**Enclosed diesel standby generator for outdoor use**

**Who and why**
- Owners of shops, clinics and small plants who lose money or safety when the mains fail. The set stands outside the building and starts itself.

**Electrical goals**
- Carry a building load of 150 kW at 0.8 power factor, 480/277 V, 60 Hz.
- Take that load within 10 s of the start signal, at -10 to 40 °C.
- In a short circuit, hold at least 600 A for 10 s, so that the building's own breakers trip.

**Fuel**
- 12 hours at that load without refilling.
- Second containment of at least 110% of the fuel tank, with a leak signal.

**Limits**
- At most 3.8 m long, 1.35 m wide and 3.0 m high, running, with doors shut.
- At most 3,000 kg dry. Lifted by crane, tank empty.
- 75 dB(A) at 7 m.

**People and weather**
- People pass on every side: no hot air or exhaust may blow at them.
- Service from the two long sides, in aisles 1 m wide. Doors lock and open at least 90°.
- With doors open, no finger reaches moving parts (ISO 13857).
- Rain must not reach live parts.

**Site**
- Level concrete pad. The site's cables rise through it at one end, within 0.6 x 0.6 m.
- Two 120 V, 20 A circuits, a two-wire start contact and a remote stop are available.

**Volume and maker**
- 500 a year.
- The maker has sheet-metal, welding, machining, coil-winding, painting and test shops. Its suppliers cover engines, foundry work, forging, presswork, extrusion, rubber and plastics moulding, and electronics.

# The design

x runs from the radiator end to the alternator end; heights count from the pad. Sizes are in mm.

## Power, fuel and fault current

1. **Engine of 200 kW at 1,800 rpm.** A 150 kW load needs about 170 kW at the crankshaft, with some 13 kW lost in the alternator and 7 kW in the fan. A bought 6.7 L six of 200 kW leaves a margin for load steps and heat. It can give 200 - 13 - 7 = 180 kW, so I rate the set at 175 kW. That is 175 / 0.8 / (1.732 x 480 V) = 263 A, and the torque is 200 kW / 188.5 rad/s = 1,060 N m.

2. **Four-pole, brushless alternator.** Four poles at 1,800 rpm give 60 Hz. With 32 turns a phase, 39 mWb and a winding factor of 0.83, 4.44 x 60 x 32 x 0.039 x 0.83 = 276 V. Excitation taken from the main terminals would collapse in a short circuit, just when 600 A is wanted. A twelve-pole magnet on the shaft therefore feeds the regulator, whatever the terminals do. I estimate 790 A for 10 s.

3. **One bearing, with flexible discs to the flywheel.** Three steel discs of 1.5 centre in the SAE 11.5 flywheel, and a cast adaptor fits the SAE 3 housing. A two-bearing machine would need an elastic coupling and a second bracket. Only about 315 remains between the alternator's end and the rear lining, and the end bracket needs about 200 of it to be drawn off for bearing and diodes.

## Where the fuel goes

4. **Tank under the set.** A 600 L tank across the rear end, 1.2 m wide and 1.7 m high, would take about 0.3 m of length and would fit. Its fuel would stand above the engine's hoses, though, and a broken hose could siphon it out. Under the frame the fuel stays below every hose.

5. **Tank within a basin.** The inner tank is 1,936 x 852 x 507 inside, or 836 L. Filled to 95%, less the 26 below the suction pipe, it gives 750 L. The engine burns 200 kW x 0.21 kg/kWh / 0.84 kg/L = 50 L/h, so that lasts 15 h. The dry basin holds 2,107 x 912 x 536 = 1,030 L and has a leak switch. The last 670 of the base is an open well for the site's cables.

## Moving air without letting noise out

6. **Air in at the top of the sides.** Louvred doors would give sound a straight way from engine to aisle. Instead, four grilles sit in a plenum above the walls, and lined baffles turn the air down. Each grille has 275 slots of 43.5 x 20, so 0.96 m² is open; 3.8 m³/s enters at 4 m/s.

7. **Air out upward.** A flat outlet before the radiator would save about 555 of length but blow hot air at passers-by. Radiator, charge cooler and alternator shed 110 + 35 + 13 = 158 kW, which heats the air by about 38 K. The hot surfaces of engine and exhaust add to this; their share must still be worked out from the engine maker's data. The hood turns the air up through 0.48 m² at 2,537. The exhaust comes up through it and ends at 2,578. An open rain gap of 5 x 1,120 in the hood's floor would blow about 1% of the air down where people pass. The floor therefore turns up 25 at the wall, against a foam strip, and rain leaves by two rubber duckbill valves glued beneath it. The warm air, 4.3 m³/s at 9 m/s, needs an estimated 100 Pa in the hood, or 10 mm of water. The valves open at 25 mm, and rain can stand 45 deep in them, so water opens them and air doesn't.

8. **Silencer between the baffles.** It lies lagged in the plenum, out of the aisle. From the turbine's axis to the silencer's is 1.0 m; heated by 480 K, that steel grows about 6. A stainless bellows takes this and the engine's rocking.

## Carrying, lifting and reaching it

9. **Engine and alternator as one beam on four rubber mounts.** The rear pair carries an estimated 470 kg each, so it is rated 750 kg against 450 kg in front. The radiator stands on the frame; hump hoses in the charge-air pipes take the movement.

10. **Frame of 5 plate with four lifting pockets.** If one pocket takes half of 2,600 kg, that is 12.8 kN. Beside the 64 hole, 66 x 5 of plate remains: 39 MPa before sling angle and bending.

11. **Paired doors.** A single leaf for the 1,078 opening would not swing in a 1 m aisle. Two leaves of 532 stand out about 555 at 90°, latch included.

12. **Breaker and controls in the rear near doorway.** They stand over the cable well, and the site's cables rise about 340 from the gland plate to the load bars. Tinned copper bars of 30 x 5 carry 263 A at 1.75 A/mm² over their full section.

## Making it at 500 a year

- **Enclosure:** DC01 sheet, 2 thick, laser cut, folded and powder coated. Each door pattern comes to 2,000 a year, too few for press tools of that size. Flanges carry the bolts and stiffen the panels.
- **Tank and frame:** S235, cut, folded and welded; tank mainly 4, frame mainly 5.
- **Cable-tie bridges:** 19 a set, 9,500 a year, from a progressive die.
- **Adaptor and end bracket:** grey iron, sand cast with cores and 2° draft; spigots and seats are turned afterwards.
- **Cores and coils:** stacked electrical steel, ground at the fits; copper wound in-house and varnished.
- **Shaft:** C45, turned, with ground seats.
- **Seals and linings:** extruded EPDM and cut foam.

## Bought

Engine, radiator, charge cooler, fan, air cleaner, mounts, bearing, magnet, diodes, breaker, current transformers, battery, charger, coolant heater, hoses, lagging, tank caps and vents, rain valves, hinges and latches.

## Order of assembly

1. Weld and leak-test the tank; fit its caps and gauges.
2. Weld the frame, add the mounts and radiator posts, and bolt it to the tank with ten M12.
3. Fit radiator, charge cooler and shroud.
4. Build the alternator, couple it to the engine and lower both onto the mounts.
5. Add guards, pipes, hoses and riser.
6. Fit battery, terminal box, cabinets and wiring.
7. Erect the walls with their doors, then plenum, silencer, baffles, hood and roof.
8. Fill, and test under load.

## Check against the brief

| Target | Verdict |
|---|---|
| 150 kW, 480/277 V, 60 Hz | To be tested; rated 175 kW |
| Load within 10 s, -10 to 40 °C | To be tested; a 1,500 W heater keeps the coolant warm |
| 600 A for 10 s | To be tested; estimated 790 A |
| 12 h of fuel | Met by calculation: 15 h |
| 110% containment, leak signal | Met: 123%, float switch |
| 3.8 x 1.35 x 3.0 m | Met: 3,383 x 1,208 x 2,705, rain flap open |
| 3,000 kg dry | To be weighed; estimated 2,600 kg |
| Crane lift | Not shown yet; sling angle, bending and the pockets' welds must be worked out, then a proof load lifted |
| 75 dB(A) at 7 m | To be tested |
| Hot air and exhaust away from people | To be tested; both leave upward above 2.5 m, and the hood's floor is sealed to the wall, with rain valves that stay shut to the air |
| Service from the long sides | To be tested; filters, battery, belt, fill cap and breaker are reached through the doors |
| Lockable doors, 90° in a 1 m aisle | Met: all eight pass 90°; four have key latches, the other four bolt from within |
| Fingers | To be tested; guard slots are 8 wide |
| Rain | To be tested; gutters under the baffles, drip roof over the controls |
| Cable entry 0.6 x 0.6 m | Met: 671 x 912 clear |
| Site circuits, start and stop | Met: heater 12.5 A, charger 1.5 A; terminals for both contacts |
| 500 a year | Processes chosen for it; not costed |

**Weak spots**
- The fan guard leaves only about 0.37 m² open, an estimate. It throttles the fan's inlet: 3.8 m³/s passes at about 10 m/s. Whether the fan still moves that much is open. The guard's loss must be added to the others and set against the fan's curve before release; if it falls short, the basket must grow, with slots no wider.
- The front grilles begin less than 200 from the hood, so wind may carry hot air back in. The 40 °C test must include this; if the intake warms too much, the grilles' front slots must be closed or a screen set between them and the hood.
- The two leaves at a centre post open to 90° together, but one can fold right back only while the other is shut.
- Up to 25 of water stays in each rain valve and may freeze there. That the hood's warm air thaws it is unproven, as the valves hang below the floor; a frost test at -10 °C must show it, or they need trace heating.

design.py (build123d, millimetres) builds the pieces and their assembly, and ends with product, the parts list, where each made piece names the folder of its shop programs. Its other words: bodies: what moves as one, the first standing still; joins: how the copies of a body hold; joints: a tree, each at 0 in the pose drawn; stops: copies that meet at the end of a range; loops: pins that close a linkage; couples: gears, screws, belts and cables; followers: pushed along until they touch; order: each copy with the way it comes from, and how far; show: about six seconds of the product at work; stands: false if it is held, hung or bolted down; mounted: what a wall, door or bench holds; carries: the load of its use; yearly: how many are made in a year; spec: the ratings, loads, sizes and flows of such a product; drives: what moves each axis; harnesses: wires and cables with their ends, holds and runs, cut to length. Part 1 of 10:

FILE: design.py
"""Enclosed diesel standby generator, 175 kW, 480/277 V, 60 Hz, on a double-wall base tank.

x runs from the radiator end of the frame to the alternator end, y = 0 is the crankshaft's plane, z = 0 the pad.
"""
import math
from collections import defaultdict, namedtuple

from build123d import *


def sin(degrees):
    return math.sin(math.radians(degrees))


def cos(degrees):
    return math.cos(math.radians(degrees))


def tan(degrees):
    return math.tan(math.radians(degrees))


def spaced(middle, pitch, count):
    return [middle + (k - (count - 1) / 2) * pitch for k in range(count)]

# ==================== Sizes ====================

# Ratings
WATTS, VOLTS, AMPS, HZ, RPM, TORQUE = 175000, 480, 263, 60, 1800, 1060

# Main sizes
LENGTH = 2800
WIDTH = 1180
HALF, MIDDLE = WIDTH / 2, LENGTH / 2
NEAR, FAR = SIDES = (-1, 1)
TANK_H, FRAME_H, WALL_H, PLENUM_H = 560, 200, 1296, 516
FRAME_TOP = TANK_H + FRAME_H
WALL_TOP = FRAME_TOP + WALL_H
PLENUM_TOP = WALL_TOP + PLENUM_H

# Base tank
TANK_T, WEB_Y, TANK_HALF = 4, 460, 530  # plate; outside of the tank's and the frame's webs; edge of the flanges
BASIN_HALF = WEB_Y - TANK_T
BASIN_END, BASIN_LAP = 2115, 10  # the cable well lies beyond the bulkhead
BASIN_FLOOR, BASIN_TOP = 12, 548  # inside faces
DECK = BASIN_TOP + TANK_T
DECK_L = BASIN_END + BASIN_LAP - TANK_T
TANK_BOLT_X, TANK_BOLT_Y = spaced(MIDDLE, 662, 5), 504
STIFFENER_X = TANK_BOLT_X[:-1]  # one under each bolt along the basin
STIFFENER_W, STIFFENER_D, STIFFENER_T = 104, 22, 3
ANCHOR_X, ANCHOR_D = spaced(MIDDLE, 800, 4), 18
WELL_SLOT, WELL_SLOT_SIZE, WELL_DRAIN, WELL_DRAIN_D = (2294, 66), (54, 14), (2276, 30), 10
SCALLOP_X, SCALLOP_R, SCALLOP_DEPTH = 2280, 120, 42
INNER_X, INNER_L, INNER_W, INNER_T = 1010, 1960, 860, 4  # 840 litres in a basin of 1030
SPACER, SPACER_WALL, BAFFLE_PITCH = 25, 2, 480
INNER_H = BASIN_TOP - BASIN_FLOOR - SPACER
FLOW_HOLE, BAFFLE_CLIP, BAFFLE_T, BAFFLE_FLANGE = 60, 50, 3, 30
BAFFLE_X = spaced(INNER_X - BAFFLE_T / 2, BAFFLE_PITCH, 3)
STAY_SLOT, STAY_IN, STAY_Y = (40, 12), 18, spaced(0, 140, 5)  # slot welds tie the top to the baffles' flanges
NPT_HALF, NPT_1_5, NPT_2, NPT_3 = (21.3, 1.81), (48.3, 2.21), (60.3, 2.21), (88.9, 3.18)  # NPT threads: diameter, pitch
G_HALF = (21, 1.81)
FILL_AT, FILL_H, FILL_BORE = (1200, -370), 260, 52.5
RELIEF_AT, RELIEF_H, RELIEF_BORE = [(430, -200), (2055, 370)], 70, 77.9  # inner tank, basin
GAUGE_AT, LEAK_AT, VENT_AT = (1350, -370), (2055, -370), (1600, -380)
FUEL_AT = [(1050, -330), (970, -330)]  # supply, return
BOSS_H, SENDER_BOSS_D, FUEL_BOSS_D, THREAD_L, SENDER_TOP, GAUGE_SOCKET = 26, 62, 32, 16, 42, 15
DIP_D, DIP_WALL, DIP_L, DIP_SEAT = 12, 1.5, 490, 5
VENT_D, VENT_WALL, VENT_R, VENT_Y, VENT_TOP, VENT_HOLE = 60.3, 2.9, 120, 150, 2650, 70  # as wide as the fill; it ends above the roof
VENT_JOG = (1500, 2030)  # heights between which the pipe steps in between the plenum's baffles
VENT_NECK_H, VENT_SEAT, VENT_CAP_H, BOOT_STRETCH = 70, 10, 36, 1.5
FILL_PIVOT, FILL_SWING, RELIEF_LIFT = (0, 47, 14), 100, 20

# Base frame
RAIL_T, RAIL_LIP, END_FLANGE = 5, 32, 48
RAIL_IN = WEB_Y - RAIL_T
KINK_Z, KINK_ANGLE = 650, 35  # ends and lifting pockets lean in below this height
POCKET_X, POCKET_W, LIFT_HOLE, POCKET_LEG = (263, LENGTH - 263), 130, 64, 103
MEMBER_TOP, MEMBER_W, MEMBER_H = 690, 120, 90
MOUNT_X, MOUNT_Y = (700, 1920), 280
BEARER_X, BEARER_W, BEARER_T = (2400, 2680), 80, 4
COOLER_X, SUPPORT_W, SUPPORT_T, SUPPORT_DROP = 150, 200, 4, 115
SUPPORT_BOLT_X, SUPPORT_BOLT_Z = (96, 144), (595, 661)
HEATER_BOLT_X, HEATER_BOLT_Z, EARTH_BOLT = (718, 812), 710, (874, 650)
SPARE_HOLES, SPARE_D = [(602, 712), (2571, 707), (2686, 643)], 11
BATTERY, BATTERY_X, TRAY_Z, TRAY_T = (353, 175, 190), 1300, 600, 3
TRAY_L, TRAY_W, TRAY_LIP, TRAY_BACK = BATTERY[0] + 90, BATTERY[1] + 2 * TRAY_T + 0.6, 25, 90
BATTERY_Y = RAIL_IN - TRAY_W / 2

# Enclosure walls
SKIN, LINER, DOOR_LINER = 2, 25, 20
FLANGE, BOLT_LINE = 45, 28  # bolted flanges, and the bolts' distance from the face
TAB, TAB_LINE = 30, 18  # the same at the door frames
WRAP = 80  # side panels and corner posts turn the corner
WALL_Z = FRAME_TOP + WALL_H / 2
PANEL_W, CORNER_W, POST_W, HEADER_H = 426, 96, 122, 107
HEADER_L = LENGTH - PANEL_W - CORNER_W
HEADER_R = 3  # inside radius of the bends in headers and sills
POST_X = PANEL_W + HEADER_L / 2
OPENING_W, OPENING_H = (HEADER_L - POST_W) / 2, WALL_H - 2 * HEADER_H
OPENING_X = spaced(POST_X, OPENING_W + POST_W, 2)
REBATE, LIP = 33, 20  # depth and width of the seals' ledge
SEAL_W, SEAL_H, MEETING_SEAL_H, SEAL_WALL, SEAL_IN = 10, 10, 6.5, 1.5, 1  # the doors squeeze the sponge bulbs by a fifth
END_W = WIDTH - 2 * WRAP
FOOT_BOLT_X = [*spaced(PANEL_W / 2 + 30, 270, 2), *spaced(POST_X, 660, 4), LENGTH - CORNER_W / 2]
END_BOLT_Y, CORNER_BOLT_Z = spaced(0, 380, 3), spaced(WALL_Z, 540, 3)

# Doors
DOOR_GAP, DOOR_T, DOOR_SWING = 5, 25, {"latch door": 174, "plain door": 178}  # they fold back against the wall
DOOR_W, DOOR_H = (OPENING_W - 3 * DOOR_GAP) / 2, OPENING_H - 2 * DOOR_GAP
HINGE_PITCH, HINGE_W, HINGE_H, HINGE_T, KNUCKLE, HINGE_PIN = 840, 62, 80, 4, 13, 6
HINGE_OUT, HINGE_HOLES = 7, (20, 28)  # the pin before the face; the screws from the pin and from mid height
HINGE_PLATE = (16, 72, 5)  # tapped, behind the sheet at each leaf
LATCH_IN, LATCH_H, LATCH_TIP, LATCH_BACK, LATCH_T = 65.5, 105, 65, 47, 3  # from the middle of the cup
CUP, CUP_WALL, LATCH_STUDS, LATCH_STUD_L = (74, 84, 18), 2, (22, 47.5), 9
PADDLE_PIVOT, PADDLE_SWING = (26, 0, 7), 40
FINGER_L, FINGER_D, FINGER_W = 23, 8, 8  # the paddle's finger in the bolt's window
SLAM_BOLT, SLAM_TIP, SLAM_BEVEL, SLAM_TRAVEL = (77, 20, 12), LATCH_IN + DOOR_GAP + 8.5, 11, 16
SLAM_GUIDE, RELEASE_X, RELEASE_D = (-26, 58), 10, 6  # the bolt's guide, and its pin to open the door from within
SHOOT_IN, SHOOT_BACK, SHOOT_D, SHOOT_TRAVEL = 60, 60, 8, 16  # door bolts from the leaf's edges
PAD, SHOOT_SCREWS, SHOOT_RISE, SHOOT_SLOT = (50, 60, 6), 34, 7, (14, 9)

# Intake plenum and roof
PLENUM_Z, PLENUM_WRAP = WALL_TOP + PLENUM_H / 2, 140
INTAKE_W = MIDDLE - PLENUM_WRAP
INTAKE_X = spaced(MIDDLE, INTAKE_W, 2)
GRILLE_Z, GRILLE_PITCH, GRILLE_COUNT, GRILLE_WEB = 2409, (47.5, 22.5), (25, 11), (4, 2.5)
DRAIN_GROUPS, DRAIN_PITCH, DRAIN = 248, 48, (10, 6)
PLENUM_BOLT_X = [x for middle in INTAKE_X for x in spaced(middle, 500, 3)]
BOW_X, BOW_H = PLENUM_BOLT_X[:3] + PLENUM_BOLT_X[4:], 60
BOW_TOP = WALL_TOP + SKIN + BOW_H
SEAM_X, SEAM_H, SEAM_BOLT_RISE, SEAM_BOLT_Y = 1032, 22, 9, spaced(0, 380, 4)
EAVE, SKIRT = 14, 28
ROOF_TOP = PLENUM_TOP + SKIN
ROOF_SPANS = [(-EAVE, SEAM_X - SKIN), (SEAM_X + SKIN, LENGTH + EAVE)]
ROOF_SCREW_X, ROOF_SCREW_IN = (330, 636, 1002, 1062, 1380, 1748, 2122, 2496), 16
SPLITTER_Y, SPLITTER_FOOT = 315, BOW_TOP + SKIN
SPLITTER_H = PLENUM_TOP - LINER - SPLITTER_FOOT
SPLITTER_SPANS = [(FLANGE + 3, SEAM_X - 4), (SEAM_X + 4, LENGTH - FLANGE - 3)]
GUTTER_W, GUTTER_H, GUTTER_SPAN = 110, 30, (-20, LENGTH - FLANGE + 5)  # rain that the baffles catch runs out into the hood

# Discharge hood
HOOD_L, HOOD_TOP, HOOD_CHAMFER, HOOD_LIP = 565, 2535, 215, 28
HOOD_H = HOOD_TOP - FRAME_TOP
HOOD_KINK = HOOD_CHAMFER + SKIN / cos(45)  # the front sheet lies on the sides' flanges
HOOD_SCREW_IN, HOOD_SCREW_Z = 15, [*spaced(1660, 310, 5), 2481]
HOOD_TOP_X, HOOD_FLOOR_X = spaced(-275, 247, 3), spaced(-171, 130, 3)
HOOD_BOLT_Y, HOOD_BOLT_Z, HOOD_FLANGE = 546, spaced(1650, 500, 4), 60
RETAINER_X, RETAINER_Z, RETAINER_PITCH, HOOD_HOLE, HOOD_HOLE_D = -490, 1543, 494, (519, 2085), 8
HOOD_MESH, HOOD_MESH_COUNT, HOOD_MESH_WEB = (172, 36), (3, 30), 3
HOOD_UPSTAND, HOOD_SEAL_W = 25, 20  # the floor turns up at the wall, with foam between them
RAIN_VALVE, RAIN_VALVE_AT = (25, 30, 50, 45), (-60, 450)  # bore, outside, flange, depth

# Alternator, along its axis from the face of the flywheel housing
AXIS_Z, SAE_X = 1030, 1570
MOUNT_H, MOUNT_HOLES, MOUNT_BASE_T = 50, 140, 4
MOUNT_D = {"Rubber mount": 92, "Alternator mount": 106}  # the rear pair carries three quarters of the set
FOOT_DROP = AXIS_Z - MEMBER_TOP - MOUNT_H
SAE_PILOT, SAE_CIRCLE, SAE_SPIGOT = 409.6, 428.6, 409.5  # SAE 3 housing
DISC_RECESS, DISC_CIRCLE, DISC_DEPTH = 352.4, 333.4, 39.6  # SAE 11.5 flywheel
DISC_D, DISC_T, DISC_COUNT, DISC_BORE = DISC_RECESS - 0.1, 1.5, 3, 90
HUB_FACE, HUB_NOSE = DISC_COUNT * DISC_T - DISC_DEPTH, DISC_COUNT * DISC_T + 3
HUB_D, HUB_BOSS, HUB_CIRCLE, HUB_FLANGE, HUB_FILLET, HUB_END, CLAMP_T = 180, 120, 150, 26, 6, 50, 6
BLOWER_D, BLOWER_EYE, BLOWER_DISC, BLOWER_END, BLOWER_BLADES, BLADE_T = 450, 280, (61, 69), 135, 12, 8
SHELL_ID, SHELL_T, SHELL_SPAN = 532, 6, (140, 660)
SHELL_OD, SHELL_L, SHELL_SPIGOT, SPIGOT_L = SHELL_ID + 2 * SHELL_T, SHELL_SPAN[1] - SHELL_SPAN[0], SHELL_ID - 0.1, 5
RING_OD, RING_T, RING_CIRCLE, CAST_FLANGE = 600, 14, 574, 14
DRAFT, LEAD_IN, RELIEF = 2, 1, (3, 0.5)  # of castings; chamfer at seats and bores; width and depth of the grooves at ground seats
AIR_BAFFLE_AT, AIR_BAFFLE_BORE = 147, 360
LUG_AT, LUG_EYE, LUG_R, LUG_HOLE, LUG_T = 390, (215, 255), 36, 36, 12
ADAPTOR_OD, ADAPTOR_WALL, ADAPTOR_BORE, ADAPTOR_T, WINDOW_SPAN, WINDOW_W = 536, 12, 385, 16, (26, 112), 200
ADAPTOR_FLOOR, ADAPTOR_SEAT = 18, 460  # the floor as cast, and the seat that is turned in it for the bolts
SCREEN_T, SCREEN_W, SCREEN_AT, SCREEN_ARC, SCREEN_SLOT, SCREEN_SLOT_L, SCREEN_BOLT_ANGLES = 1.5, 106, 66, 179, 8, 82, (-60, 60)
SCREEN_ANGLES = [a for middle in spaced(0, 60, 4) for a in spaced(middle, 3, 14) if abs(a) < 87]
STACK = (260, 540)
STACK_L, STACK_MID = STACK[1] - STACK[0], sum(STACK) / 2
STATOR_BORE, AIR_GAP, SLOTS, SLOT_W, SLOT_H, SLOT_MOUTH, TOOTH_TIP, WEDGE_T = 350, 2, 48, 12, 36, 4, 1.5, 2
SLOT_R = STATOR_BORE / 2 + TOOTH_TIP + WEDGE_T
YOKE_OD, LANDS, LAND_W = 512, 8, 40  # air passes behind the yoke, between the lands
SLOT_LINER_T, SLOT_CUFF, END_TURNS, END_TURNS_OD = 0.5, 10, 80, 450
POLE_W, SHOE_W, SHOE_UNDER, POLE_WRAP, COIL_BUILD, COIL_FOOT = 110, 198, 134, 2, 35, 60
DAMPER_D, DAMPER_R, DAMPER_ANGLES, DAMPER_PLATE_T = 8, 164, spaced(0, 13, 4), 3
POLE_L, COIL_WEDGE_WALL = STACK_L + 2 * DAMPER_PLATE_T, 4
DAMPER_L, COIL_END = POLE_L + 4, STACK_MID + POLE_L / 2 + POLE_WRAP + COIL_BUILD
SHRINK, STACK_SHRINK, CORE_SHRINK = 0.08, 0.12, 0.16  # interference: on the shaft, in the end bracket, in the barrel
CORE_PIN, CORE_PINS, CORE_PIN_AT = (12, 24), 4, 450  # dowels through the barrel take the torque of a short circuit
DRIVE_SEAT, CORE_SEAT, COLLAR_D, DIODE_SEAT, EXCITER_SEAT, PILOT_SEAT = 75, 100, 108, 90, 80, 40
DRIVE_KEY, CORE_KEY = (20, 12, 140), (28, 16, 220)  # DIN 6885 A
DRIVE_KEY_AT, KEY_SUNK = 50, 0.625  # so much of a key's height lies in the shaft
DIODE_DISC, DIODE_DISC_D, DIODE_PLATE_T, DIODE_CIRCLE, DIODE_ANGLES, DIODE_STUD, STUD_RELIEF = (606, 618), 200, 6, 156, (-45, -15, 15), 6, 10
FIELD_ANGLE, FIELD_BUSH, FIELD_BUSH_HOLE = 45, (14, 13), 14.5  # a copper bush brings each plate's pole through the disc
EXCITER, EXCITER_OD, EXCITER_D, EXCITER_YOKE = (695, 745), 300, 200, 274
EXCITER_POLES, EXCITER_POLE_W, EXCITER_COIL = 8, 34, (109, 131, 16)  # coil: inner radius, outer radius, build
ARMATURE_SLOTS = (24, 8, 76, 96)  # count, width, inner and outer radius
ARMATURE_HEADS, DIODE_H = 20, 25
ARMATURE_END = EXCITER[0] - 2 - ARMATURE_HEADS
PMG, PMG_OD, PMG_BORE, MAGNET_OD, MAGNET_ID, PILOT_HUB_WEB = (836, 861), 190, 122, 120, 100, 6
PMG_SLOTS, PMG_HEADS_OD = (18, 9, 64, 82), 174
BEARING, BEARING_AT, BEARING_SPLIT, BALL_D = (60, 130, 31), 778, 82.4, 22  # 6312
BEARING_SEAT, BEARING_BORE = BEARING[0] + 0.02, BEARING[1] + 0.02  # m5, H7: the outer ring floats
O_RING_AT, O_RING_CORD, O_RING_GROOVE = BEARING_AT + 15, 3, (134.8, 4)  # keeps the outer ring from creeping
JACK_THREAD, PULLER_THREAD, PULLER_CIRCLE, PULLER_DEPTH = 10, 6, 70, 12  # to draw the end bracket and the pilot hub
CIRCLIPS = {"Bearing circlip": (57, 70, 2, BEARING_AT + BEARING[2]),
            "Rectifier circlip": (86.5, 103, 3, DIODE_DISC[1])}  # DIN 471 for shafts of 60 and 90: groove, outside, thickness, station
CIRCLIP_TAPER = 0.3  # the outside is off centre by so much of the back's width
SHAFT_START, SHOULDER_R, CENTRE_HOLE = HUB_FACE + 3, 0.8, 9.5
SHAFT_STEPS = [(DRIVE_SEAT + SHRINK, BLOWER_END, True), (DRIVE_SEAT + 15, STACK[0] - 15, False), (COLLAR_D, STACK[0], False),
               (CORE_SEAT + SHRINK, STACK[1] + 2, True), (CORE_SEAT - 4, DIODE_DISC[0], False), (DIODE_SEAT + SHRINK, DIODE_DISC[1] + 10, True),
               (DIODE_SEAT - 4, EXCITER[0], False), (EXCITER_SEAT + SHRINK, EXCITER[1] + 2, True), (BEARING[0] + 12, BEARING_AT, False),
               (BEARING_SEAT, BEARING_AT + BEARING[2] + 8, True), (BEARING[0] - 4, PMG[0], False),
               (PILOT_SEAT + SHRINK / 2, PMG[1] - PILOT_HUB_WEB - 1, True)]  # diameter, where it ends, whether it is a ground seat
BRACKET_WALL, BRACKET_END, BRACKET_NOSE, COVER_CIRCLE, PILOT_COVER_T = (778, 792), 884, 224, 208, 2
INLET_SPAN, SPOKES, SPOKE_W, SPOKE_RIB = (184, 244), 6, 40, (11, 14)  # radii of the end bracket's air windows, and what lies between them
FIELD_OUTLETS, OUTLET_THREAD, OUTLET_SEAT = ((757, 160), (871, 110)), (16, 1.5), 24  # glands for the exciter's and the pilot's leads: station, radius
SOLE, CRADLE_T, CRADLE_RISE = (660, 130, 12), 10, 130
BOX_SPAN, BOX_W, BOX_H, BOX_RISE, BOX_SADDLE_AT, BOX_SADDLE_T = (175, 640), 340, 170, 300, (255, 575), 4
LEAD_AT, LEAD_SLOT = 206, (110, 36)

# Engine, from the crankshaft's axis at the face of the flywheel housing
BORE, STROKE, ROD_L, CYLINDER_PITCH = 104, 132, 195, 120
BLOCK = (-930, -130)
BLOCK_MID = sum(BLOCK) / 2
CYLINDER_X, THROWS = spaced(BLOCK_MID, CYLINDER_PITCH, 6), (30, 150, 270, 270, 150, 30)  # firing order 1-5-3-6-2-4
SKIRT_Y, BARREL_Y, PAN_RAIL, BLOCK_DECK, HEAD_TOP, SUMP_DEPTH = 150, 110, -70, 325, 430, 310
JOURNAL, CRANK_PIN, WRIST_PIN, PIN_W, CHEEK = 83, 69, 38, 42, 22
BELT_X, BELT_W, BELT_T = -1022, 28, 4
CRANK_PULLEY, FAN_PULLEY, DYNAMO_PULLEY = 170, 150, 64
FAN_RISE, FAN_BRACKET, DYNAMO_AT, DYNAMO_D = 320, (62, 90), (240, 240), 140
TURBO_Y, TURBO_RISE, TURBINE_X, COMPRESSOR_X, ELBOW_X = 300, 310, -560, -430, -690
TURBINE_D, COMPRESSOR_D, SCROLL_W, SCROLL_R, TURBO_CORE, ELBOW_D, ELBOW_R = 172, 204, 76, 30, 70, 104, 72
MANIFOLD = (CYLINDER_X[0] - 30, CYLINDER_X[-1] + 30), (BARREL_Y + 14, BARREL_Y + 64), (345, 405)
MANIFOLD_R, TURBINE_FOOT = 24, (tuple(spaced(TURBINE_X, 90, 2)), (BARREL_Y + 40, 200), (315, 400))
TURBINE_NECK = tuple(spaced(TURBINE_X, 68, 2)), (TURBINE_FOOT[1][1], 280), (322, 386)
THERMOSTAT_X, THERMOSTAT_TOP, PUMP_INLET = -962, 530, (-750, 240, 90)
FUEL_PORT_Y, FUEL_PORT_RISE = -225, 290
HEATER_FEED, HEATER_RETURN, HEATER_PORT_Y = (-780, 40), (-330, 275), -165  # the bottom of the water jacket at the front, its top at the rear
PUMP_AT, PUMP_L, FUEL_RAIL_RISE, INJECTOR_X = (-190, 170), 170, 318, spaced(BLOCK_MID - 25, CYLINDER_PITCH, 6)
OIL_FILTER_AT, OIL_FILTER_W, OIL_FILTER_TOP, DIPSTICK_X = (-650, 203), 90, 245, -685
ECU_SOCKET, STARTER_STUD, SOLENOID_STUD = (-310, -SKIRT_Y - 56, 46), (BLOCK[1] - 180, 248, 42), (BLOCK[1] - 100, 268, 36)
RELAY_AT, RELAY, RELAY_HOLES = (-230, 200), (44, 48, 42), 64
RELAY_STUDS = {"battery": (13, -10, 6), "solenoid": (-13, -10, 6), "coil": (-13, 14, 5)}  # where, thread
DYNAMO_STUD, GROUND_STUD = (BELT_X + 185, DYNAMO_AT[0] + 30, DYNAMO_AT[1] - 20), (-50, 245, -30)
ENGINE_TIES, ENGINE_TIE_Z = [(FAR, -720, (1, 0, 0)), (FAR, -480, (1, 0, 0)), (NEAR, -190, (0, 0, 1)), (FAR, -400, (0, 0, 1))], -35
ENGINE_FOOT_W, ENGINE_FOOT_TOP, ENGINE_FOOT_BOLTS = 120, 50, 70
CLEANER_X, CLEANER_Y, CLEANER_L, CLEANER_D, CLEANER_DROP = 1620, 360, 380, 250, 145  # behind the manifold, and outboard of it
CLEANER_PAD, CLEANER_PAD_X, CLEANER_PAD_W, CLEANER_BRACKET_H, CLEANER_BRACKET_T = 245, -65, 90, 105, 10
INTAKE_D, INTAKE_JOG, INTAKE_R = 90, 66, 100

# Cooling
FAN_Z, FAN_X, FAN_D, FAN_BLADES, FAN_TIP_GAP, FAN_SPINDLE = AXIS_Z + FAN_RISE, 390, 660, 9, 15, 70
CORE, HEADER_TANK, RADIATOR_X, RADIATOR_T, CHARGE_COOLER_X, CHARGE_COOLER_T = 874, 90, COOLER_X - 40, 96, COOLER_X + 40, 56
RADIATOR_POST_T, RADIATOR_POST_TOP = 5, 1860
BRACE, BRACE_NOSE, BRACE_FOOT, BRACE_BOLT_Y = (93, 320), 25, 50, (485, 517)  # a knee from each post to the top of the rail
AIR_SEAL, AIR_SEAL_T, DUCT_GAP = 30, 20, 14  # foam between the front wall and the radiator's duct flange
SHROUD_X, SHROUD_DEPTH = 380, 158
SHROUD_W = CORE + 2 * RADIATOR_POST_T + 4
GUARD_T, GUARD_FLATS, GUARD_DEPTH, GUARD_SLOT, GUARD_PITCH, GUARD_RIM_SLOT_L = 1.5, 720, 95, 8, 10.5, 72  # slots to ISO 13857
BELT_GUARD_Y, BELT_GUARD_Z, BELT_GUARD_DEPTH, GUARD_FOOT, GUARD_GAP = 330, (900, 1445), 158, 30, 8
GUARD_FACE, BELT_GUARD_H = SHROUD_X + GUARD_DEPTH, BELT_GUARD_Z[1] - BELT_GUARD_Z[0]
PORT_END, HOSE_LAP, HOSE_BORE, HOSE_WALL, HOSE_R = 300, 35, 50, 5, 80
HOSE_STRETCH, BAND_T = 0.4, 0.7  # a hose's bore is this much under its stub; the clips' band
TOP_PORT_Z, BOTTOM_PORT = FAN_Z + (CORE + HEADER_TANK) / 2, (380, FAN_Z - (CORE + HEADER_TANK) / 2)
CHARGE_D, CHARGE_WALL, CHARGE_R, CHARGE_Y, CHARGE_Z, CHARGE_START = 70, 2.5, 110, 375, 1720, 460
CHARGE_DROP, CHARGE_LEAN = 215, 35  # the cold pipe leans in to the manifold
PIPE_GAP, HUMP = 30, 10  # a hump hose at each end lets the engine rock
BEAD_BORE, BEAD_T, BEAD_W, BEAD_IN = CHARGE_D + 0.1, 1.5, 4, 7  # keeps a hose on at 2 bar; bought stubs are drawn without theirs
HEATER_X, HEATER_Y, HEATER_Z, HEATER_L, HEATER_D, HEATER_CAP = 820, -405, 800, 200, 76, 30
HEATER_INLET_DROP, HEATER_OUTLET_X, HEATER_FEED_Y, HEATER_KNEE_Z = 20, 880, -265, 1050  # the return rises all the way
FILLER_X, FILLER_Y, FILLER_Z, FILLER_BORE, OVERFLOW_RISE = 505, -410, 1850, 25, 33  # cap and bottle stand in the first doorway
FILLER_PLATE, FILLER_PLATE_T, FILLER_SCREW_X, FILLER_SCREW_Z = ((280, 570), (1455, 1865)), 3, (300, 355), (1490, 1750)
BOTTLE, BOTTLE_Z = (110, 260, 90), 1620
OIL_DRAIN, COOLANT_DRAIN, DRAIN_X, DRAIN_Z, DRAIN_BORE = (960, 185, 740), (195, 250, 845), (960, 420), 680, 16  # the tails' mouths; the cocks in the far rail

# Exhaust
SILENCER_SPAN, SILENCER_Z, SILENCER_D, SILENCER_T, SILENCER_BAFFLE_X = (130, 1020), 2300, 320, 2, (420, 720)
EXHAUST_D, EXHAUST_WALL, TAIL_CLAMP_W, SADDLE_T = 101.6, 3.6, 64, 3
EXHAUST_FLANGE, EXHAUST_CIRCLE, EXHAUST_FLANGE_T, GASKET_T, JACKET_T = 170, 145, 10, 2, 18
RISER_BANDS, SILENCER_BANDS, JACKET_SQUEEZE = (-200, 110), (185, 330, 660, 785, 975), 1
SILENCER_TUBE, PERFORATIONS, PERFORATION_D = (-150, 70), spaced(-85, 30, 4), 14
EXHAUST_LEAN = math.degrees(math.atan2(TURBO_Y, SILENCER_Z - AXIS_Z - TURBO_RISE))  # the riser points at the silencer's axis
RISER_REACH = TURBO_Y / math.sin(math.radians(EXHAUST_LEAN))
ELBOW_END, BELLOWS_L, BELLOWS_OD, BELLOWS_ID, RISER_END = 150, 250, 120, 97, 680  # along the riser from the turbine's axis
BELLOWS_START, BELLOWS_COLLAR, BELLOWS_COLLAR_T = ELBOW_END + GASKET_T + EXHAUST_FLANGE_T, (130, 94), 3
RISER_START = BELLOWS_START + BELLOWS_L + BELLOWS_COLLAR_T
RISER_L, INLET_L = RISER_END - GASKET_T - EXHAUST_FLANGE_T - RISER_START, round(RISER_REACH - RISER_END - SILENCER_D / 2 + 15)
TAIL_OFFSET, TAIL_X, TAIL_TOP, TAIL_R, TAIL_HOLE, TAIL_START = 80, -285, 2578, 200, 120, 90
TAIL_Z, OUTLET_L, FLAP_PIVOT, FLAP_SWING = SILENCER_Z - TAIL_OFFSET, 220, (68, 0, 6), 80
TAIL_STAY_Z, TAIL_STAY_H, TAIL_STAY_T = 2470, 80, 4

# Electrics
BAR_W, BAR_T, BAR_HOLE_IN, BAR_HOLE_PITCH = 30, 5, 15, 30  # bar end 30: holes 11
TERMINAL_X, TERMINAL_Y, TERMINAL_L = SAE_X + 410, spaced(0, 70, 4), 220  # three phases and the neutral
BAR_SUPPORT, BAR_SUPPORT_PITCH, BAR_SUPPORT_BOLTS = (20, 310, 40), 120, 280
CT_SIZE, CT_WINDOW, CT_SCREWS, CT_MOUTH_H = (36, 60, 80), (32, 12), (28, 25), 73  # the feet stand beside the bar
BOX_X, BOX_L, BOX_FLOOR = SAE_X + sum(BOX_SPAN) / 2, BOX_SPAN[1] - BOX_SPAN[0], AXIS_Z + BOX_RISE
GLAND_Z, LID_SKIRT, GLAND_THREAD, GLAND_NOSE, GLAND_SLIT = 1388, 28, 11, 32, 2
GLANDS = {"Power gland": (32, 36, 15.2), "Control gland": (25, 29, 13.6), "Heater gland": (20, 24, 8.6),
          "Cord gland": (16, 19, 7.2)}  # thread, flats, bore as tightened
SENSE_FUSES, SENSE_FUSES_AT, SENSE_MOUTH_H = (70, 54, 32), (2010, 1440), 14
CABINET_X, CABINET_W, CABINET_BACK, CABINET_DEPTH, CABINET_LIP = sum(BEARER_X) / 2, 300, -250, 200, 22  # the end bracket draws off past it
CABINET_H, CONTROL_W, CONTROL_H, KICK_H = 750, 400, 480, 80  # the cover begins above the frame's rail
CONTROL_X, CABINET_HOLES, STACKING_HOLES = CABINET_X - (CONTROL_W - CABINET_W) / 2, (240, 110), (200, 110)
DRIP_EAVE, DRIP_LIP = 30, 16
FASCIA_HINGE, FASCIA_HINGE_PITCH, FASCIA_HINGE_CRANK, FASCIA_SWING = (10, 60, 5), 380, 10, 105  # barrel, length, pin
LOCK_AT, LOCK_DEPTH, LOCK_CAM, LOCK_SWING = (160, -20), 18, (26, 16, 3), 90  # cam: reach, width, thickness
CABINET_FLOOR_T, CABINET_FLOOR_LIP, COVER_SEAL = 5, 35, (12, 3)
CABINET_Z, CONTROL_Z = MEMBER_TOP + CABINET_H / 2, MEMBER_TOP + CABINET_H + CONTROL_H / 2
BREAKER, BREAKER_RISE, BREAKER_NOSE, BREAKER_SCREWS = (140, 257, 103), 55, (100, 104), (45, 170)  # 400 A frame
POLE_PITCH, POLE_PADS, PAD_RISE = 45, 224, 26
BRIDGE_DEPTH, BRIDGE_SPAN = CABINET_DEPTH - BREAKER[2], (-170, 105)
TOGGLE_PIVOT, TOGGLE_SWING = (0, 0, 85), 30
LOAD_BAR_L, NEUTRAL_X, NEUTRAL_L, NEUTRAL_RISE, EARTH_L, EARTH_RISE, INSULATOR_H = 140, 105, 300, 40, 200, -30, 40
LOAD_SUPPORT, LOAD_SUPPORT_DROP, LOAD_SUPPORT_BOLTS = (20, 160, PAD_RISE), 148, 140
BARRIER, BARRIER_FOOT, BARRIER_GRIP = (3, 135, 72), 20, 0.08  # between the poles, in grooves of the breaker
CABLE_ENTRY, GLAND_PLATE, CABLE_BOX = (150, 110), (180, 140), (196, 156, 150)  # the site's cables rise 340 from the plate to the load bars
RAIL_RISE, DIN_L, DIN_H, MOUTH_H, STRIP_PITCH = -90, 320, 7.5, 20, 8
RAIL_DEVICES = {"Rail stop": (8, 50, 24, 30, 0), "Terminal strip": (6 * STRIP_PITCH, 56, 30, 40, 6), "Stop terminals": (2 * STRIP_PITCH, 56, 30, 40, 2),
                "Fuse holder": (18, 80, 44, 60, 1), "Charger fuse": (18, 80, 44, 60, 1),
                "Fuse block": (54, 80, 44, 60, 3), "Control relay": (18, 78, 30, 68, 3)}  # width, height, depth at the terminals and at the nose, ways
RAIL_ROW = ["Rail stop", "Terminal strip", "Fuse holder", "Charger fuse", "Fuse block", "Control relay", "Control relay", "Stop terminals",
            "Terminal strip", "Terminal strip", "Rail stop"]
CONTROLLER, CONTROLLER_AT, REGULATOR, REGULATOR_AT = (180, 130), (0, 115), (130, 90), (-86, 160)
BOARD_T, BOARD_HOLE, BOARD_HOLE_IN, STANDOFF_H = 1.6, 3.2, 6, 20
DISPLAY, DISPLAY_AT = (72, 26), (0, 155)
CONTROLLER_PINS = {"J1": ("+12V", "GND", "RUN", "START"), "J2": ("AUTO", "GND", "MANUAL", "GND", "STOP", "GND", "COILS"),
                   "J3": ("I1", "GND", "I2", "GND", "I3", "GND"), "J4": ("V1", None, "V2", None, "V3", None, "N"),
                   "J5": ("CANH", "CANL", "LEVEL", "GND", "LEAK", "GND", "REMOTE", "GND"), "J6": ("PWM", "GND")}
REGULATOR_PINS = {"J1": ("P1", "P2", "P3"), "J2": ("F+", "F-"), "J3": ("PWM", "GND")}
CHARGER, CHARGER_AT, GROMMET_AT, GROMMET_D = (130, 130, 60), (105, 130), (-105, 0), 32
TIE_BRIDGE, TIE_BRIDGE_T, TIE_LANE = (36, 10, 18), 1.5, 10  # span, width of a bar, height; its two bars lie this far from the middle
TIE_WINDOW, TIE_WINDOW_R = (2 * TIE_LANE - TIE_BRIDGE[1], TIE_BRIDGE[0] / 2), 2
POST_D, POST_H, POST_IN, POST_WELL, CLAMP_REACH, CLAMP_TAP = (19.5, 17.9), 17, (30, 28), 20, 52, 30  # battery posts + and -, taper 1 in 9
STOP_AT, SELECTOR_AT, PANEL_HOLE, STOP_TRAVEL, SELECTOR_SWING = (100, -90), (-100, -90), 22.5, 5, 45  # 22 mm devices
CONTACT_MOUTHS = [(x, 20, -34) for x in spaced(0, 6, 4)]
BOX_EARTH_AT, CONTROL_EARTH_AT, FASCIA_EARTH_AT = (2110, 1362), (-176, -10), (-154, -70)
STRAP_W, STRAP_T, STRAP_FOOT, STRAP_GAP, STRAP_PAD = 40, 3, 34, 8, (200, 36, 12)

# Wiring
FIELD_AMPS, CHARGE_AMPS, CORD_D, BUS_D, FIELD_LEAD_D, LEAD_PITCH = 40, 55, {1.5: 7.1, 2.5: 8.5}, 4.5, 6.6, 22
FIELD_TAILS, EXCITER_TAILS = {"start": 68, "finish": 86}, {"start": 115, "finish": 126}  # radii at which the coils' ends come out
FIELD_BANDS = {"start": 566, "finish": 584, "plus": 589, "minus": 598}  # where glass tape binds the links and leads to the shaft
FREE_LENGTHS = {  # from each end or hold to the next
    **{f"Diode lead {n}": [22] for n in range(1, 7)},
    **{f"Exciter link {n}": [105 if n % 2 else 115] for n in range(1, EXCITER_POLES)},
    "Field lead plus": [93, 68], "Field lead minus": [92, 71], "Coil link 1": [53, 53], "Coil link 2": [66, 66], "Coil link 3": [53, 53],
    "Stator lead L1": [220], "Stator lead L2": [190], "Stator lead L3": [190], "Stator lead N": [215],
    "Main cable L1": [139, 345, 230], "Main cable L2": [139, 435, 230], "Main cable L3": [139, 525, 230], "Main cable N": [139, 620, 173],
    "Neutral bond": [215], "Frame bond": [205, 205], "Alternator bond": [445], "Engine bond": [550], "Box bond": [305], "Control bond": [195, 385],
    "Fascia bond": [290], "Exciter cable": [43, 43, 37, 660, 155], "Pilot cable": [34, 715, 155],
    "Sense tap L1": [330], "Sense tap L2": [245], "Sense tap L3": [165], "Metering": [195, 155, 155, 200, 160, 85, 485, 315, 80, 55],
    "Starter cable": [350], "Battery return": [280], "Charging lead": [330, 250, 235], "Relay feed": [200], "Solenoid lead": [195],
    "Engine": [110, 72, 78, 38, 160, 90, 80, 110, 340, 330, 335, 365, 355, 150, 150, 495, 230, 350, 280, 215, 290, 300, 290, 495, 345],
    "Heater link": [75], "Charger link": [85], "Charger cord": [94, 125, 70], "Heater cord": [113, 380, 330, 325, 365, 355, 375, 185],
    "Panel": [65, 105, 120, 125, 105, 155, 67, 105, 120, 145, 320, 95, 115, 115, 75, 110, 150, 125], "Stop link": [60],
}

# Fasteners: class 8.8, and 10.9 in the coupling. Screws in tapped holes and weld nuts are set with thread-locker.
CLEARANCE = {3: 3.4, 4: 4.5, 4.8: 5.5, 5: 5.5, 6: 6.6, 6.3: 7, 8: 9, 10: 11, 12: 13.5, 16: 17.5}
PILOT = {4.8: 3.8, 6.3: 5}
PITCH = {3: 0.5, 4: 0.7, 5: 0.8, 6: 1, 8: 1.25, 10: 1.5, 12: 1.75, 16: 2}
HEX_HEAD = {6: (10, 4), 8: (13, 5.3), 10: (16, 6.4), 12: (18, 7.5), 16: (24, 10)}  # ISO 4017: flats, height
PAN_HEAD = {3: (5.6, 2.4), 4: (8, 3.1), 5: (9.5, 3.7), 4.8: (9.1, 4), 6.3: (12, 5.2)}  # across, height
BUTTON_HEAD = {5: (9.5, 2.75)}  # ISO 7380
LOCK_NUT = {4: (7, 3.2, 5), 5: (8, 4.7, 6.2), 6: (10, 5.2, 7), 8: (13, 6.8, 9.2), 10: (16, 8.4, 11.4), 12: (18, 10.8, 14.4)}
WELD_NUT = {5: (9, 4.2), 6: (10, 5), 8: (14, 6.5), 10: (17, 8), 12: (19, 9.5)}  # DIN 928: square, height
WASHER = {10: (10.5, 20, 2), 12: (13, 24, 2.5), 16: (17, 30, 3)}  # ISO 7089: bore, outside, thickness
CONICAL_WASHER, SEALING_WASHER = {6: (6.4, 14, 1.5), 10: (10.5, 23, 2.5)}, (16, 2)  # DIN 6796, pressed flat; steel with bonded EPDM, as tightened
BOLT_FLANGE = {12: (26, 3)}  # DIN 6921 and 6926: across, thickness


# ==================== Features ====================

X, Y, Z = Vector(1, 0, 0), Vector(0, 1, 0), Vector(0, 0, 1)
CUT, WELDED = Mode.SUBTRACT, "Weld nut"
AT = defaultdict(list)  # the places of each piece's copies
Leg = namedtuple("Leg", "length angle short", defaults=(90, 0))  # a flange to the mould line; short: left off each end


def circled(diameter, count, start=0):
    return [(diameter / 2 * cos(start + 360 * k / count), diameter / 2 * sin(start + 360 * k / count)) for k in range(count)]


def place(origin, x=X, z=Z):
    return Location(Plane(origin, x_dir=x, z_dir=z))


def point(at, *local):
    return (at * Pos(*local)).position


def way(at, local):
    return point(at, local) - at.position


def listed(vector):
    return [round(v, 6) + 0 for v in vector]


def bend_radius(t):
    return t if t < 6 else 1.5 * t


def setback(angle, t, r):
    return (r + (t if angle > 0 else 0)) * tan(abs(angle) / 2)


def flange(a, b, t, r, legs):
    """Folds legs, one after another, onto the edge a-b of a sheet that lies on z = 0."""
    along, span = (b - a).normalized(), (b - a).length
    ahead, up, p = along.cross(Z), Z, a
    for leg, after in zip(legs, [*legs[1:], Leg(0, 0)]):
        reach = r + t if leg.angle > 0 else -r
        centre, shift = p + up * reach, along * leg.short
        ups = [up * cos(leg.angle * f) - ahead * sin(leg.angle * f) for f in (0, 0.5, 1)]
        face, back = ([centre + shift - u * d for u in ups] for d in (reach, reach - t))
        ahead, up = ahead * cos(leg.angle) + up * sin(leg.angle), ups[2]
        flat = ahead * (leg.length - setback(leg.angle, t, r) - setback(after.angle, t, r))
        corners = [face[2], face[2] + flat, back[2] + flat, back[2]]
        section = Wire([Edge.make_line(back[0], face[0]), Edge.make_three_point_arc(*face),
                        *[Edge.make_line(m, n) for m, n in zip(corners, corners[1:])], Edge.make_three_point_arc(*back[::-1])])
        extrude(Face(section), amount=span - 2 * leg.short, dir=along)
        p = face[2] + flat - shift


def sheet(outline, t, folds, r=None):
    """A sheet on z = 0 inside an anticlockwise outline of mould lines; folds gives the flanges by edge number."""
    folds = {k: [leg if isinstance(leg, Leg) else Leg(leg) for leg in (legs if isinstance(legs, list) else [legs])]
             for k, legs in folds.items() if legs}
    points, count, r = [Vector(*p) for p in outline], len(outline), r or bend_radius(t)
    runs = [(points[(k + 1) % count] - points[k]).normalized() for k in range(count)]
    insets = [setback(folds[k][0].angle, t, r) if k in folds else 0 for k in range(count)]
    flat = [p + (runs[k] * insets[k - 1] - runs[k - 1] * insets[k]) / runs[k - 1].cross(runs[k]).Z for k, p in enumerate(points)]
    extrude(Face(Wire.make_polygon(flat)), amount=t, dir=Z)
    for k, legs in folds.items():
        flange(flat[k], flat[(k + 1) % count], t, r, legs)


def pan(w, h, t, bottom=None, right=None, top=None, left=None, r=None):
    """A centred rectangular sheet, w x h over its flanges, which fold toward +z."""
    sheet([(-w / 2, -h / 2), (w / 2, -h / 2), (w / 2, h / 2), (-w / 2, h / 2)], t, dict(enumerate((bottom, right, top, left))), r)


def block(x, y, z, r=0, along=Axis.Z, mode=Mode.ADD):
    """A block between three pairs of planes (one number: that width, centred), rounded along one axis."""
    spans = [sorted(s) if isinstance(s, tuple) else (-s / 2, s / 2) for s in (x, y, z)]
    box = Solid.make_box(*[hi - lo for lo, hi in spans], Plane(tuple(lo for lo, _ in spans)))
    add(box.fillet(r, box.edges().filter_by(along)) if r else box, mode=mode)


def rod(start, heading, length, d, mode=Mode.ADD):
    add(Solid.make_cylinder(d / 2, length, Plane(start, z_dir=heading)), mode=mode)


def hexagon(flats, z0, z1):
    extrude(Face(Wire.make_polygon([(x, y, z0) for x, y in circled(flats / cos(30), 6)])), amount=z1 - z0, dir=Z)


def turned(profile, on=Plane.XY, mode=Mode.ADD):
    """Revolves a closed profile of (diameter, height) about a plane's normal; a third number rounds that corner."""
    corners = [on.from_local_coords((d / 2, 0, z)) for d, z, *_ in profile]
    section = Face(Wire.make_polygon(corners))
    for corner, (_, _, *radius) in zip(corners, profile):
        if radius:
            section = section.fillet_2d(*radius, section.vertices().sort_by_distance(corner)[:1])
    revolve(section, Axis(on.origin, on.z_dir), mode=mode)


def ring(outer, inner, z0, z1, on=Plane.XY, mode=Mode.ADD):
    turned([(inner, z0), (outer, z0), (outer, z1), (inner, z1)], on, mode)


def rims(part, *circles):
    """The round edges at these (diameter, height)."""
    return [edge for edge in part.edges().filter_by(GeomType.CIRCLE) for d, z in circles
            if abs(edge.radius - d / 2) < 0.005 and (edge.arc_center - Z * z).length < 0.005]


def pipe(corners, d, wall, radius, mode=Mode.ADD):
    """A tube (wall 0: a bar) along straight runs, bent with one centre-line radius."""
    path = Wire.make_polygon(corners, close=False)
    edges, start = [], Vector(corners[0])
    for before, corner, after in zip(*[[Vector(c) for c in corners[k:]] for k in range(3)]):
        u, v = (corner - before).normalized(), (after - corner).normalized()
        half = u.get_angle(v) / 2
        a, b = corner - u * radius * tan(half), corner + v * radius * tan(half)
        edges += [Edge.make_line(start, a), Edge.make_tangent_arc(a, u, b)]
        start = b
    mouth = Plane(corners[0], z_dir=path % 0)
    section = Face(Wire.make_circle(d / 2, mouth), [Wire.make_circle(d / 2 - wall, mouth)] if wall else [])
    sweep(section, Wire([*edges, Edge.make_line(start, corners[-1])]), mode=mode)


def copy_of(name, at):
    AT[name].append(at)
    return f"{name}-{len(AT[name])}"


class Screws:
    """A set of like screws. spots: (the point under the head, the way the head looks); grip: what is clamped before
    the nut or the thread begins."""

    def __init__(self, kind, d, length, grip, spots, nut=False, washer=False):
        self.d, self.length, self.grip, self.nut = d, length, grip, nut
        self.core = PILOT.get(d, d)
        self.spots = [Location(Plane(at, z_dir=out)) for at, out in spots]
        plain = washer is True
        self.lift = (WASHER if plain else CONICAL_WASHER)[d][2] if washer else 0
        name = f"{kind} {'' if d in PILOT else 'M'}{d}x{length}"
        self.welded = nut == WELDED
        self.parts = []  # for each spot: (copy, the way it comes from, its travel)
        for at in self.spots:
            out, far = way(at, Z), at * Pos(0, 0, -grip) * Rot(180, 0, 0)
            parts = [(copy_of(f"{'Washer' if plain else washer} M{d}", at), out, 5)] if washer else []
            parts.append((copy_of(name, at * Pos(0, 0, self.lift)), out, length + 1))
            if nut and plain:
                parts.append((copy_of(f"Washer M{d}", far), -out, length - grip))
            if nut:
                parts.append((copy_of(f"{'Lock nut' if nut is True else nut} M{d}", far * Pos(0, 0, self.lift * plain)), -out, length - grip + 1))
            self.parts.append(parts)

    def some(self, k, count):
        """The k-th of so many equal shares of the spots, each with its parts."""
        size = len(self.spots) // count
        return list(zip(self.spots, self.parts))[k * size:(k + 1) * size]

    def copies(self, k=0, count=1):
        return [copy for _, parts in self.some(k, count) for copy, _, _ in parts]

    def on(self, name, reach=None):
        """The spots in a piece's own coordinates, once each."""
        seen = {tuple(round(v, 2) + 0 for v in at.position): at for own in AT[name] for at in [own.inverse() * s for s in self.spots]}
        return [at for at in seen.values() if reach is None or at.position.length < reach]


def drill(part, name, *sets):
    """The holes of these sets of screws in a piece: clearance through the grip, thread or pilot beyond it."""
    room, tools = part.part.bounding_box(optimal=False), []
    for screws in sets:
        for at in screws.on(name):
            steps = [(CLEARANCE[screws.d], 0, screws.grip)] if screws.grip else []
            if not screws.nut:
                steps.append((screws.core, screws.grip, screws.length + screws.d / 2))
            for d, top, bottom in steps:
                tool = Solid.make_cylinder(d / 2, bottom - top, Plane(at).offset(-bottom))
                box = tool.bounding_box()
                if all(a < hi - 0.01 and b > lo + 0.01 for a, b, lo, hi in zip(box.min, box.max, room.min, room.max)):
                    tools.append(tool)
    add(tools, mode=CUT)


def placed(name, piece):
    return [at * piece for at in AT[name]]


# ==================== Places and screws ====================

def outward(side, x, y, z):
    """Upright on a long side, with z pointing away from the set."""
    return place((x, side * y, z), X * -side, Y * side)


def on_deck(spots, rise=0):
    return [Pos(x, y, DECK + rise) for x, y in spots]


def across(x, z, looks=1):
    """Upright across the set, with z along its length."""
    return place((x, 0, z), Y * looks, X * looks)

AT.update({
    "Tank floor": [Pos(TANK_T, 0, BASIN_FLOOR - TANK_T)],
    "Tank side near": [outward(NEAR, MIDDLE, BASIN_HALF, TANK_H / 2)],
    "Tank side far": [outward(FAR, MIDDLE, BASIN_HALF, TANK_H / 2)],
    "Tank end": [across(0, TANK_H / 2), across(LENGTH, TANK_H / 2, -1)],
    "Tank bulkhead": [across(BASIN_END - TANK_T, BASIN_FLOOR)],
    "Tank stiffener": [place((x, s * (WEB_Y + STIFFENER_D), TANK_H / 2), X, Y * -s) for s in SIDES for x in STIFFENER_X],
    "Tank spacer": [place((x, 0, BASIN_FLOOR + SPACER / 2), X, Y) for x in spaced(INNER_X, BAFFLE_PITCH, 5)],
    "Inner tank shell": [Pos(INNER_X, 0, BASIN_FLOOR + SPACER)],
    "Inner tank end": [across(INNER_X - e * (INNER_L / 2 - 2 * INNER_T), BASIN_TOP, e) for e in (1, -1)],
    "Tank baffle": [across(x, BASIN_TOP) for x in BAFFLE_X],
    "Tank top": [Pos(TANK_T, 0, BASIN_TOP)],
    "Fill neck": on_deck([FILL_AT]),
    "Relief neck": on_deck(RELIEF_AT),
    "Vent neck": on_deck([VENT_AT]),
    "Sender boss": on_deck([GAUGE_AT, LEAK_AT]),
    "Fuel boss": on_deck(FUEL_AT),
    "Dip tube": on_deck(FUEL_AT, DIP_SEAT),
    "Fill cap collar": on_deck([FILL_AT], FILL_H),
    "Fill cap lid": on_deck([FILL_AT], FILL_H),
    "Emergency vent body": on_deck(RELIEF_AT, RELIEF_H),
    "Emergency vent lid": on_deck(RELIEF_AT, RELIEF_H),
    "Level gauge": on_deck([GAUGE_AT], BOSS_H),
    "Leak switch": on_deck([LEAK_AT], BOSS_H),
    "Vent union": on_deck([VENT_AT], VENT_NECK_H),
    "Hose tail": on_deck(FUEL_AT, BOSS_H),
    "Vent pipe": on_deck([VENT_AT], VENT_NECK_H + VENT_SEAT),
    "Vent cap": [Pos(VENT_AT[0], VENT_Y, VENT_TOP)],
    "Vent boot": [Pos(VENT_AT[0], VENT_Y, ROOF_TOP)],
    "Frame rail near": [outward(NEAR, MIDDLE, RAIL_IN, TANK_H + FRAME_H / 2)],
    "Frame rail far": [outward(FAR, MIDDLE, RAIL_IN, TANK_H + FRAME_H / 2)],
    "Frame end": [across(0, TANK_H), across(LENGTH, TANK_H, -1)],
    "Mount member": [place((x, 0, MEMBER_TOP), X, -Z) for x in MOUNT_X],
    "Cabinet bearer": [place((x, 0, MEMBER_TOP), X, -Z) for x in BEARER_X],
    "Lifting gusset": [place((x + e * (POCKET_W - RAIL_T) / 2 - s * RAIL_T / 2, s * WEB_Y, TANK_H), Y * s, X * s)
                       for s in SIDES for x in POCKET_X for e in (-1, 1)],
    "Lifting plate": [place((x, s * HALF, KINK_Z), X * s, Y * -s) for s in SIDES for x in POCKET_X],
    "Battery tray": [Pos(BATTERY_X, BATTERY_Y, TRAY_Z)],
    "Radiator support": [place((COOLER_X, 0, MEMBER_TOP), X, -Z)],
})
VENT_FOOT = AT["Vent pipe"][0].position
VENT_WAY = [Vector(corner) - VENT_FOOT for corner in (VENT_FOOT, (*VENT_AT, VENT_JOG[0]), (VENT_AT[0], VENT_Y, VENT_JOG[1]),
                                                      (VENT_AT[0], VENT_Y, VENT_TOP))]
TANK_BOLTS = Screws("Flange bolt", 12, 35, RAIL_T + TANK_T, [((x, s * TANK_BOLT_Y, TANK_H + RAIL_T), Z) for s in SIDES for x in TANK_BOLT_X],
                    nut="Flange nut")
SUPPORT_BOLTS = Screws("Bolt", 12, 25, RAIL_T + SUPPORT_T,
                       [((x, s * WEB_Y, z), Y * s) for s in SIDES for x in SUPPORT_BOLT_X for z in SUPPORT_BOLT_Z], nut=WELDED)
FRAME_EARTH = Screws("Bolt", 10, 30, RAIL_T, [((EARTH_BOLT[0], -WEB_Y, EARTH_BOLT[1]), -Y)], nut=True, washer=True)
HEATER_PLATE_BOLTS = Screws("Bolt", 8, 20, RAIL_T + BEARER_T, [((x, -WEB_Y, HEATER_BOLT_Z), -Y) for x in HEATER_BOLT_X], nut=WELDED)


ALTERNATOR = across(SAE_X, AXIS_Z)


def axial(*stations):
    return [ALTERNATOR * Pos(0, 0, u) for u in stations]


def around(count, station=0, start=0):
    return [ALTERNATOR * Pos(0, 0, station) * Rot(0, 0, start + 360 * k / count) for k in range(count)]


def on_poles(count, station, start=0):
    """With z out along each pole and y along the shaft."""
    return [at * place((0, 0, 0), Y, X) for at in around(count, station, start)]


def bolt_circle(diameter, count, station, looks):
    return [(point(ALTERNATOR, x, y, station), X * looks) for x, y in circled(diameter, count, 180 / count)]


MOUNTS = [(x, s * MOUNT_Y) for x in MOUNT_X for s in SIDES]
DAMPERS = [spot for a in DAMPER_ANGLES for spot in circled(2 * DAMPER_R, 4, a)]
AT.update({
    **{name: [Pos(x, s * MOUNT_Y, MEMBER_TOP) for s in SIDES] for name, x in zip(MOUNT_D, MOUNT_X)},
    "Stator shell": axial(SHELL_SPAN[0]),
    "Stator ring": [*axial(SHELL_SPAN[0]), ALTERNATOR * Pos(0, 0, SHELL_SPAN[1]) * Rot(0, 180, 0)],
    "Air baffle": axial(AIR_BAFFLE_AT),
    "Lifting lug": [ALTERNATOR * Pos(0, 0, LUG_AT) * Rot(0, turn, 0) for turn in (0, 180)],
    "Stator cradle": axial(*spaced(MOUNT_X[1] - SAE_X - CRADLE_T / 2, SOLE[1] - 3 * CRADLE_T, 2)),
    "Stator sole": [place((MOUNT_X[1], 0, AXIS_Z - FOOT_DROP), Y, Z)],
    "Box saddle": axial(*BOX_SADDLE_AT),
    "Stator core": axial(STACK_MID),
    "Core pin": [at * place((SHELL_OD / 2, 0, 0), Z, -X) for at in around(CORE_PINS, CORE_PIN_AT, 180 / LANDS)],
    "Slot liner": [at * Pos(SLOT_R + SLOT_H / 2, 0) for at in around(SLOTS, STACK_MID)],
    "Slot wedge": [at * Pos(SLOT_R - WEDGE_T / 2, 0) for at in around(SLOTS, STACK_MID)],
    "Stator winding": axial(STACK_MID),
    "Adaptor": axial(0),
    "Outlet screen": around(2, SCREEN_AT),
    "End bracket": axial(SHELL_SPAN[1]),
    "Inlet screen": axial(SHELL_SPAN[1] + CAST_FLANGE),
    "Exciter stator": around(1, sum(EXCITER) / 2, 180 / EXCITER_POLES),
    "Exciter coil": on_poles(EXCITER_POLES, sum(EXCITER) / 2, 180 / EXCITER_POLES),
    "Pilot stator": axial(sum(PMG) / 2),
    "Pilot winding": axial(sum(PMG) / 2),
    "Pilot cover": axial(BRACKET_END),
    "Bearing outer ring": axial(BEARING_AT),
    "Bearing O-ring": axial(O_RING_AT),
    "Bearing inner ring": axial(BEARING_AT),
    "Rotor shaft": axial(0),
    "Drive key": [ALTERNATOR * place((DRIVE_SEAT / 2 - KEY_SUNK * DRIVE_KEY[1], 0, DRIVE_KEY_AT), Z, X)],
    "Core key": [ALTERNATOR * place((CORE_SEAT / 2 - KEY_SUNK * CORE_KEY[1], 0, STACK_MID), Z, X)],
    "Rotor core": axial(STACK_MID),
    "Damper plate": axial(STACK[0] - DAMPER_PLATE_T, STACK[1]),
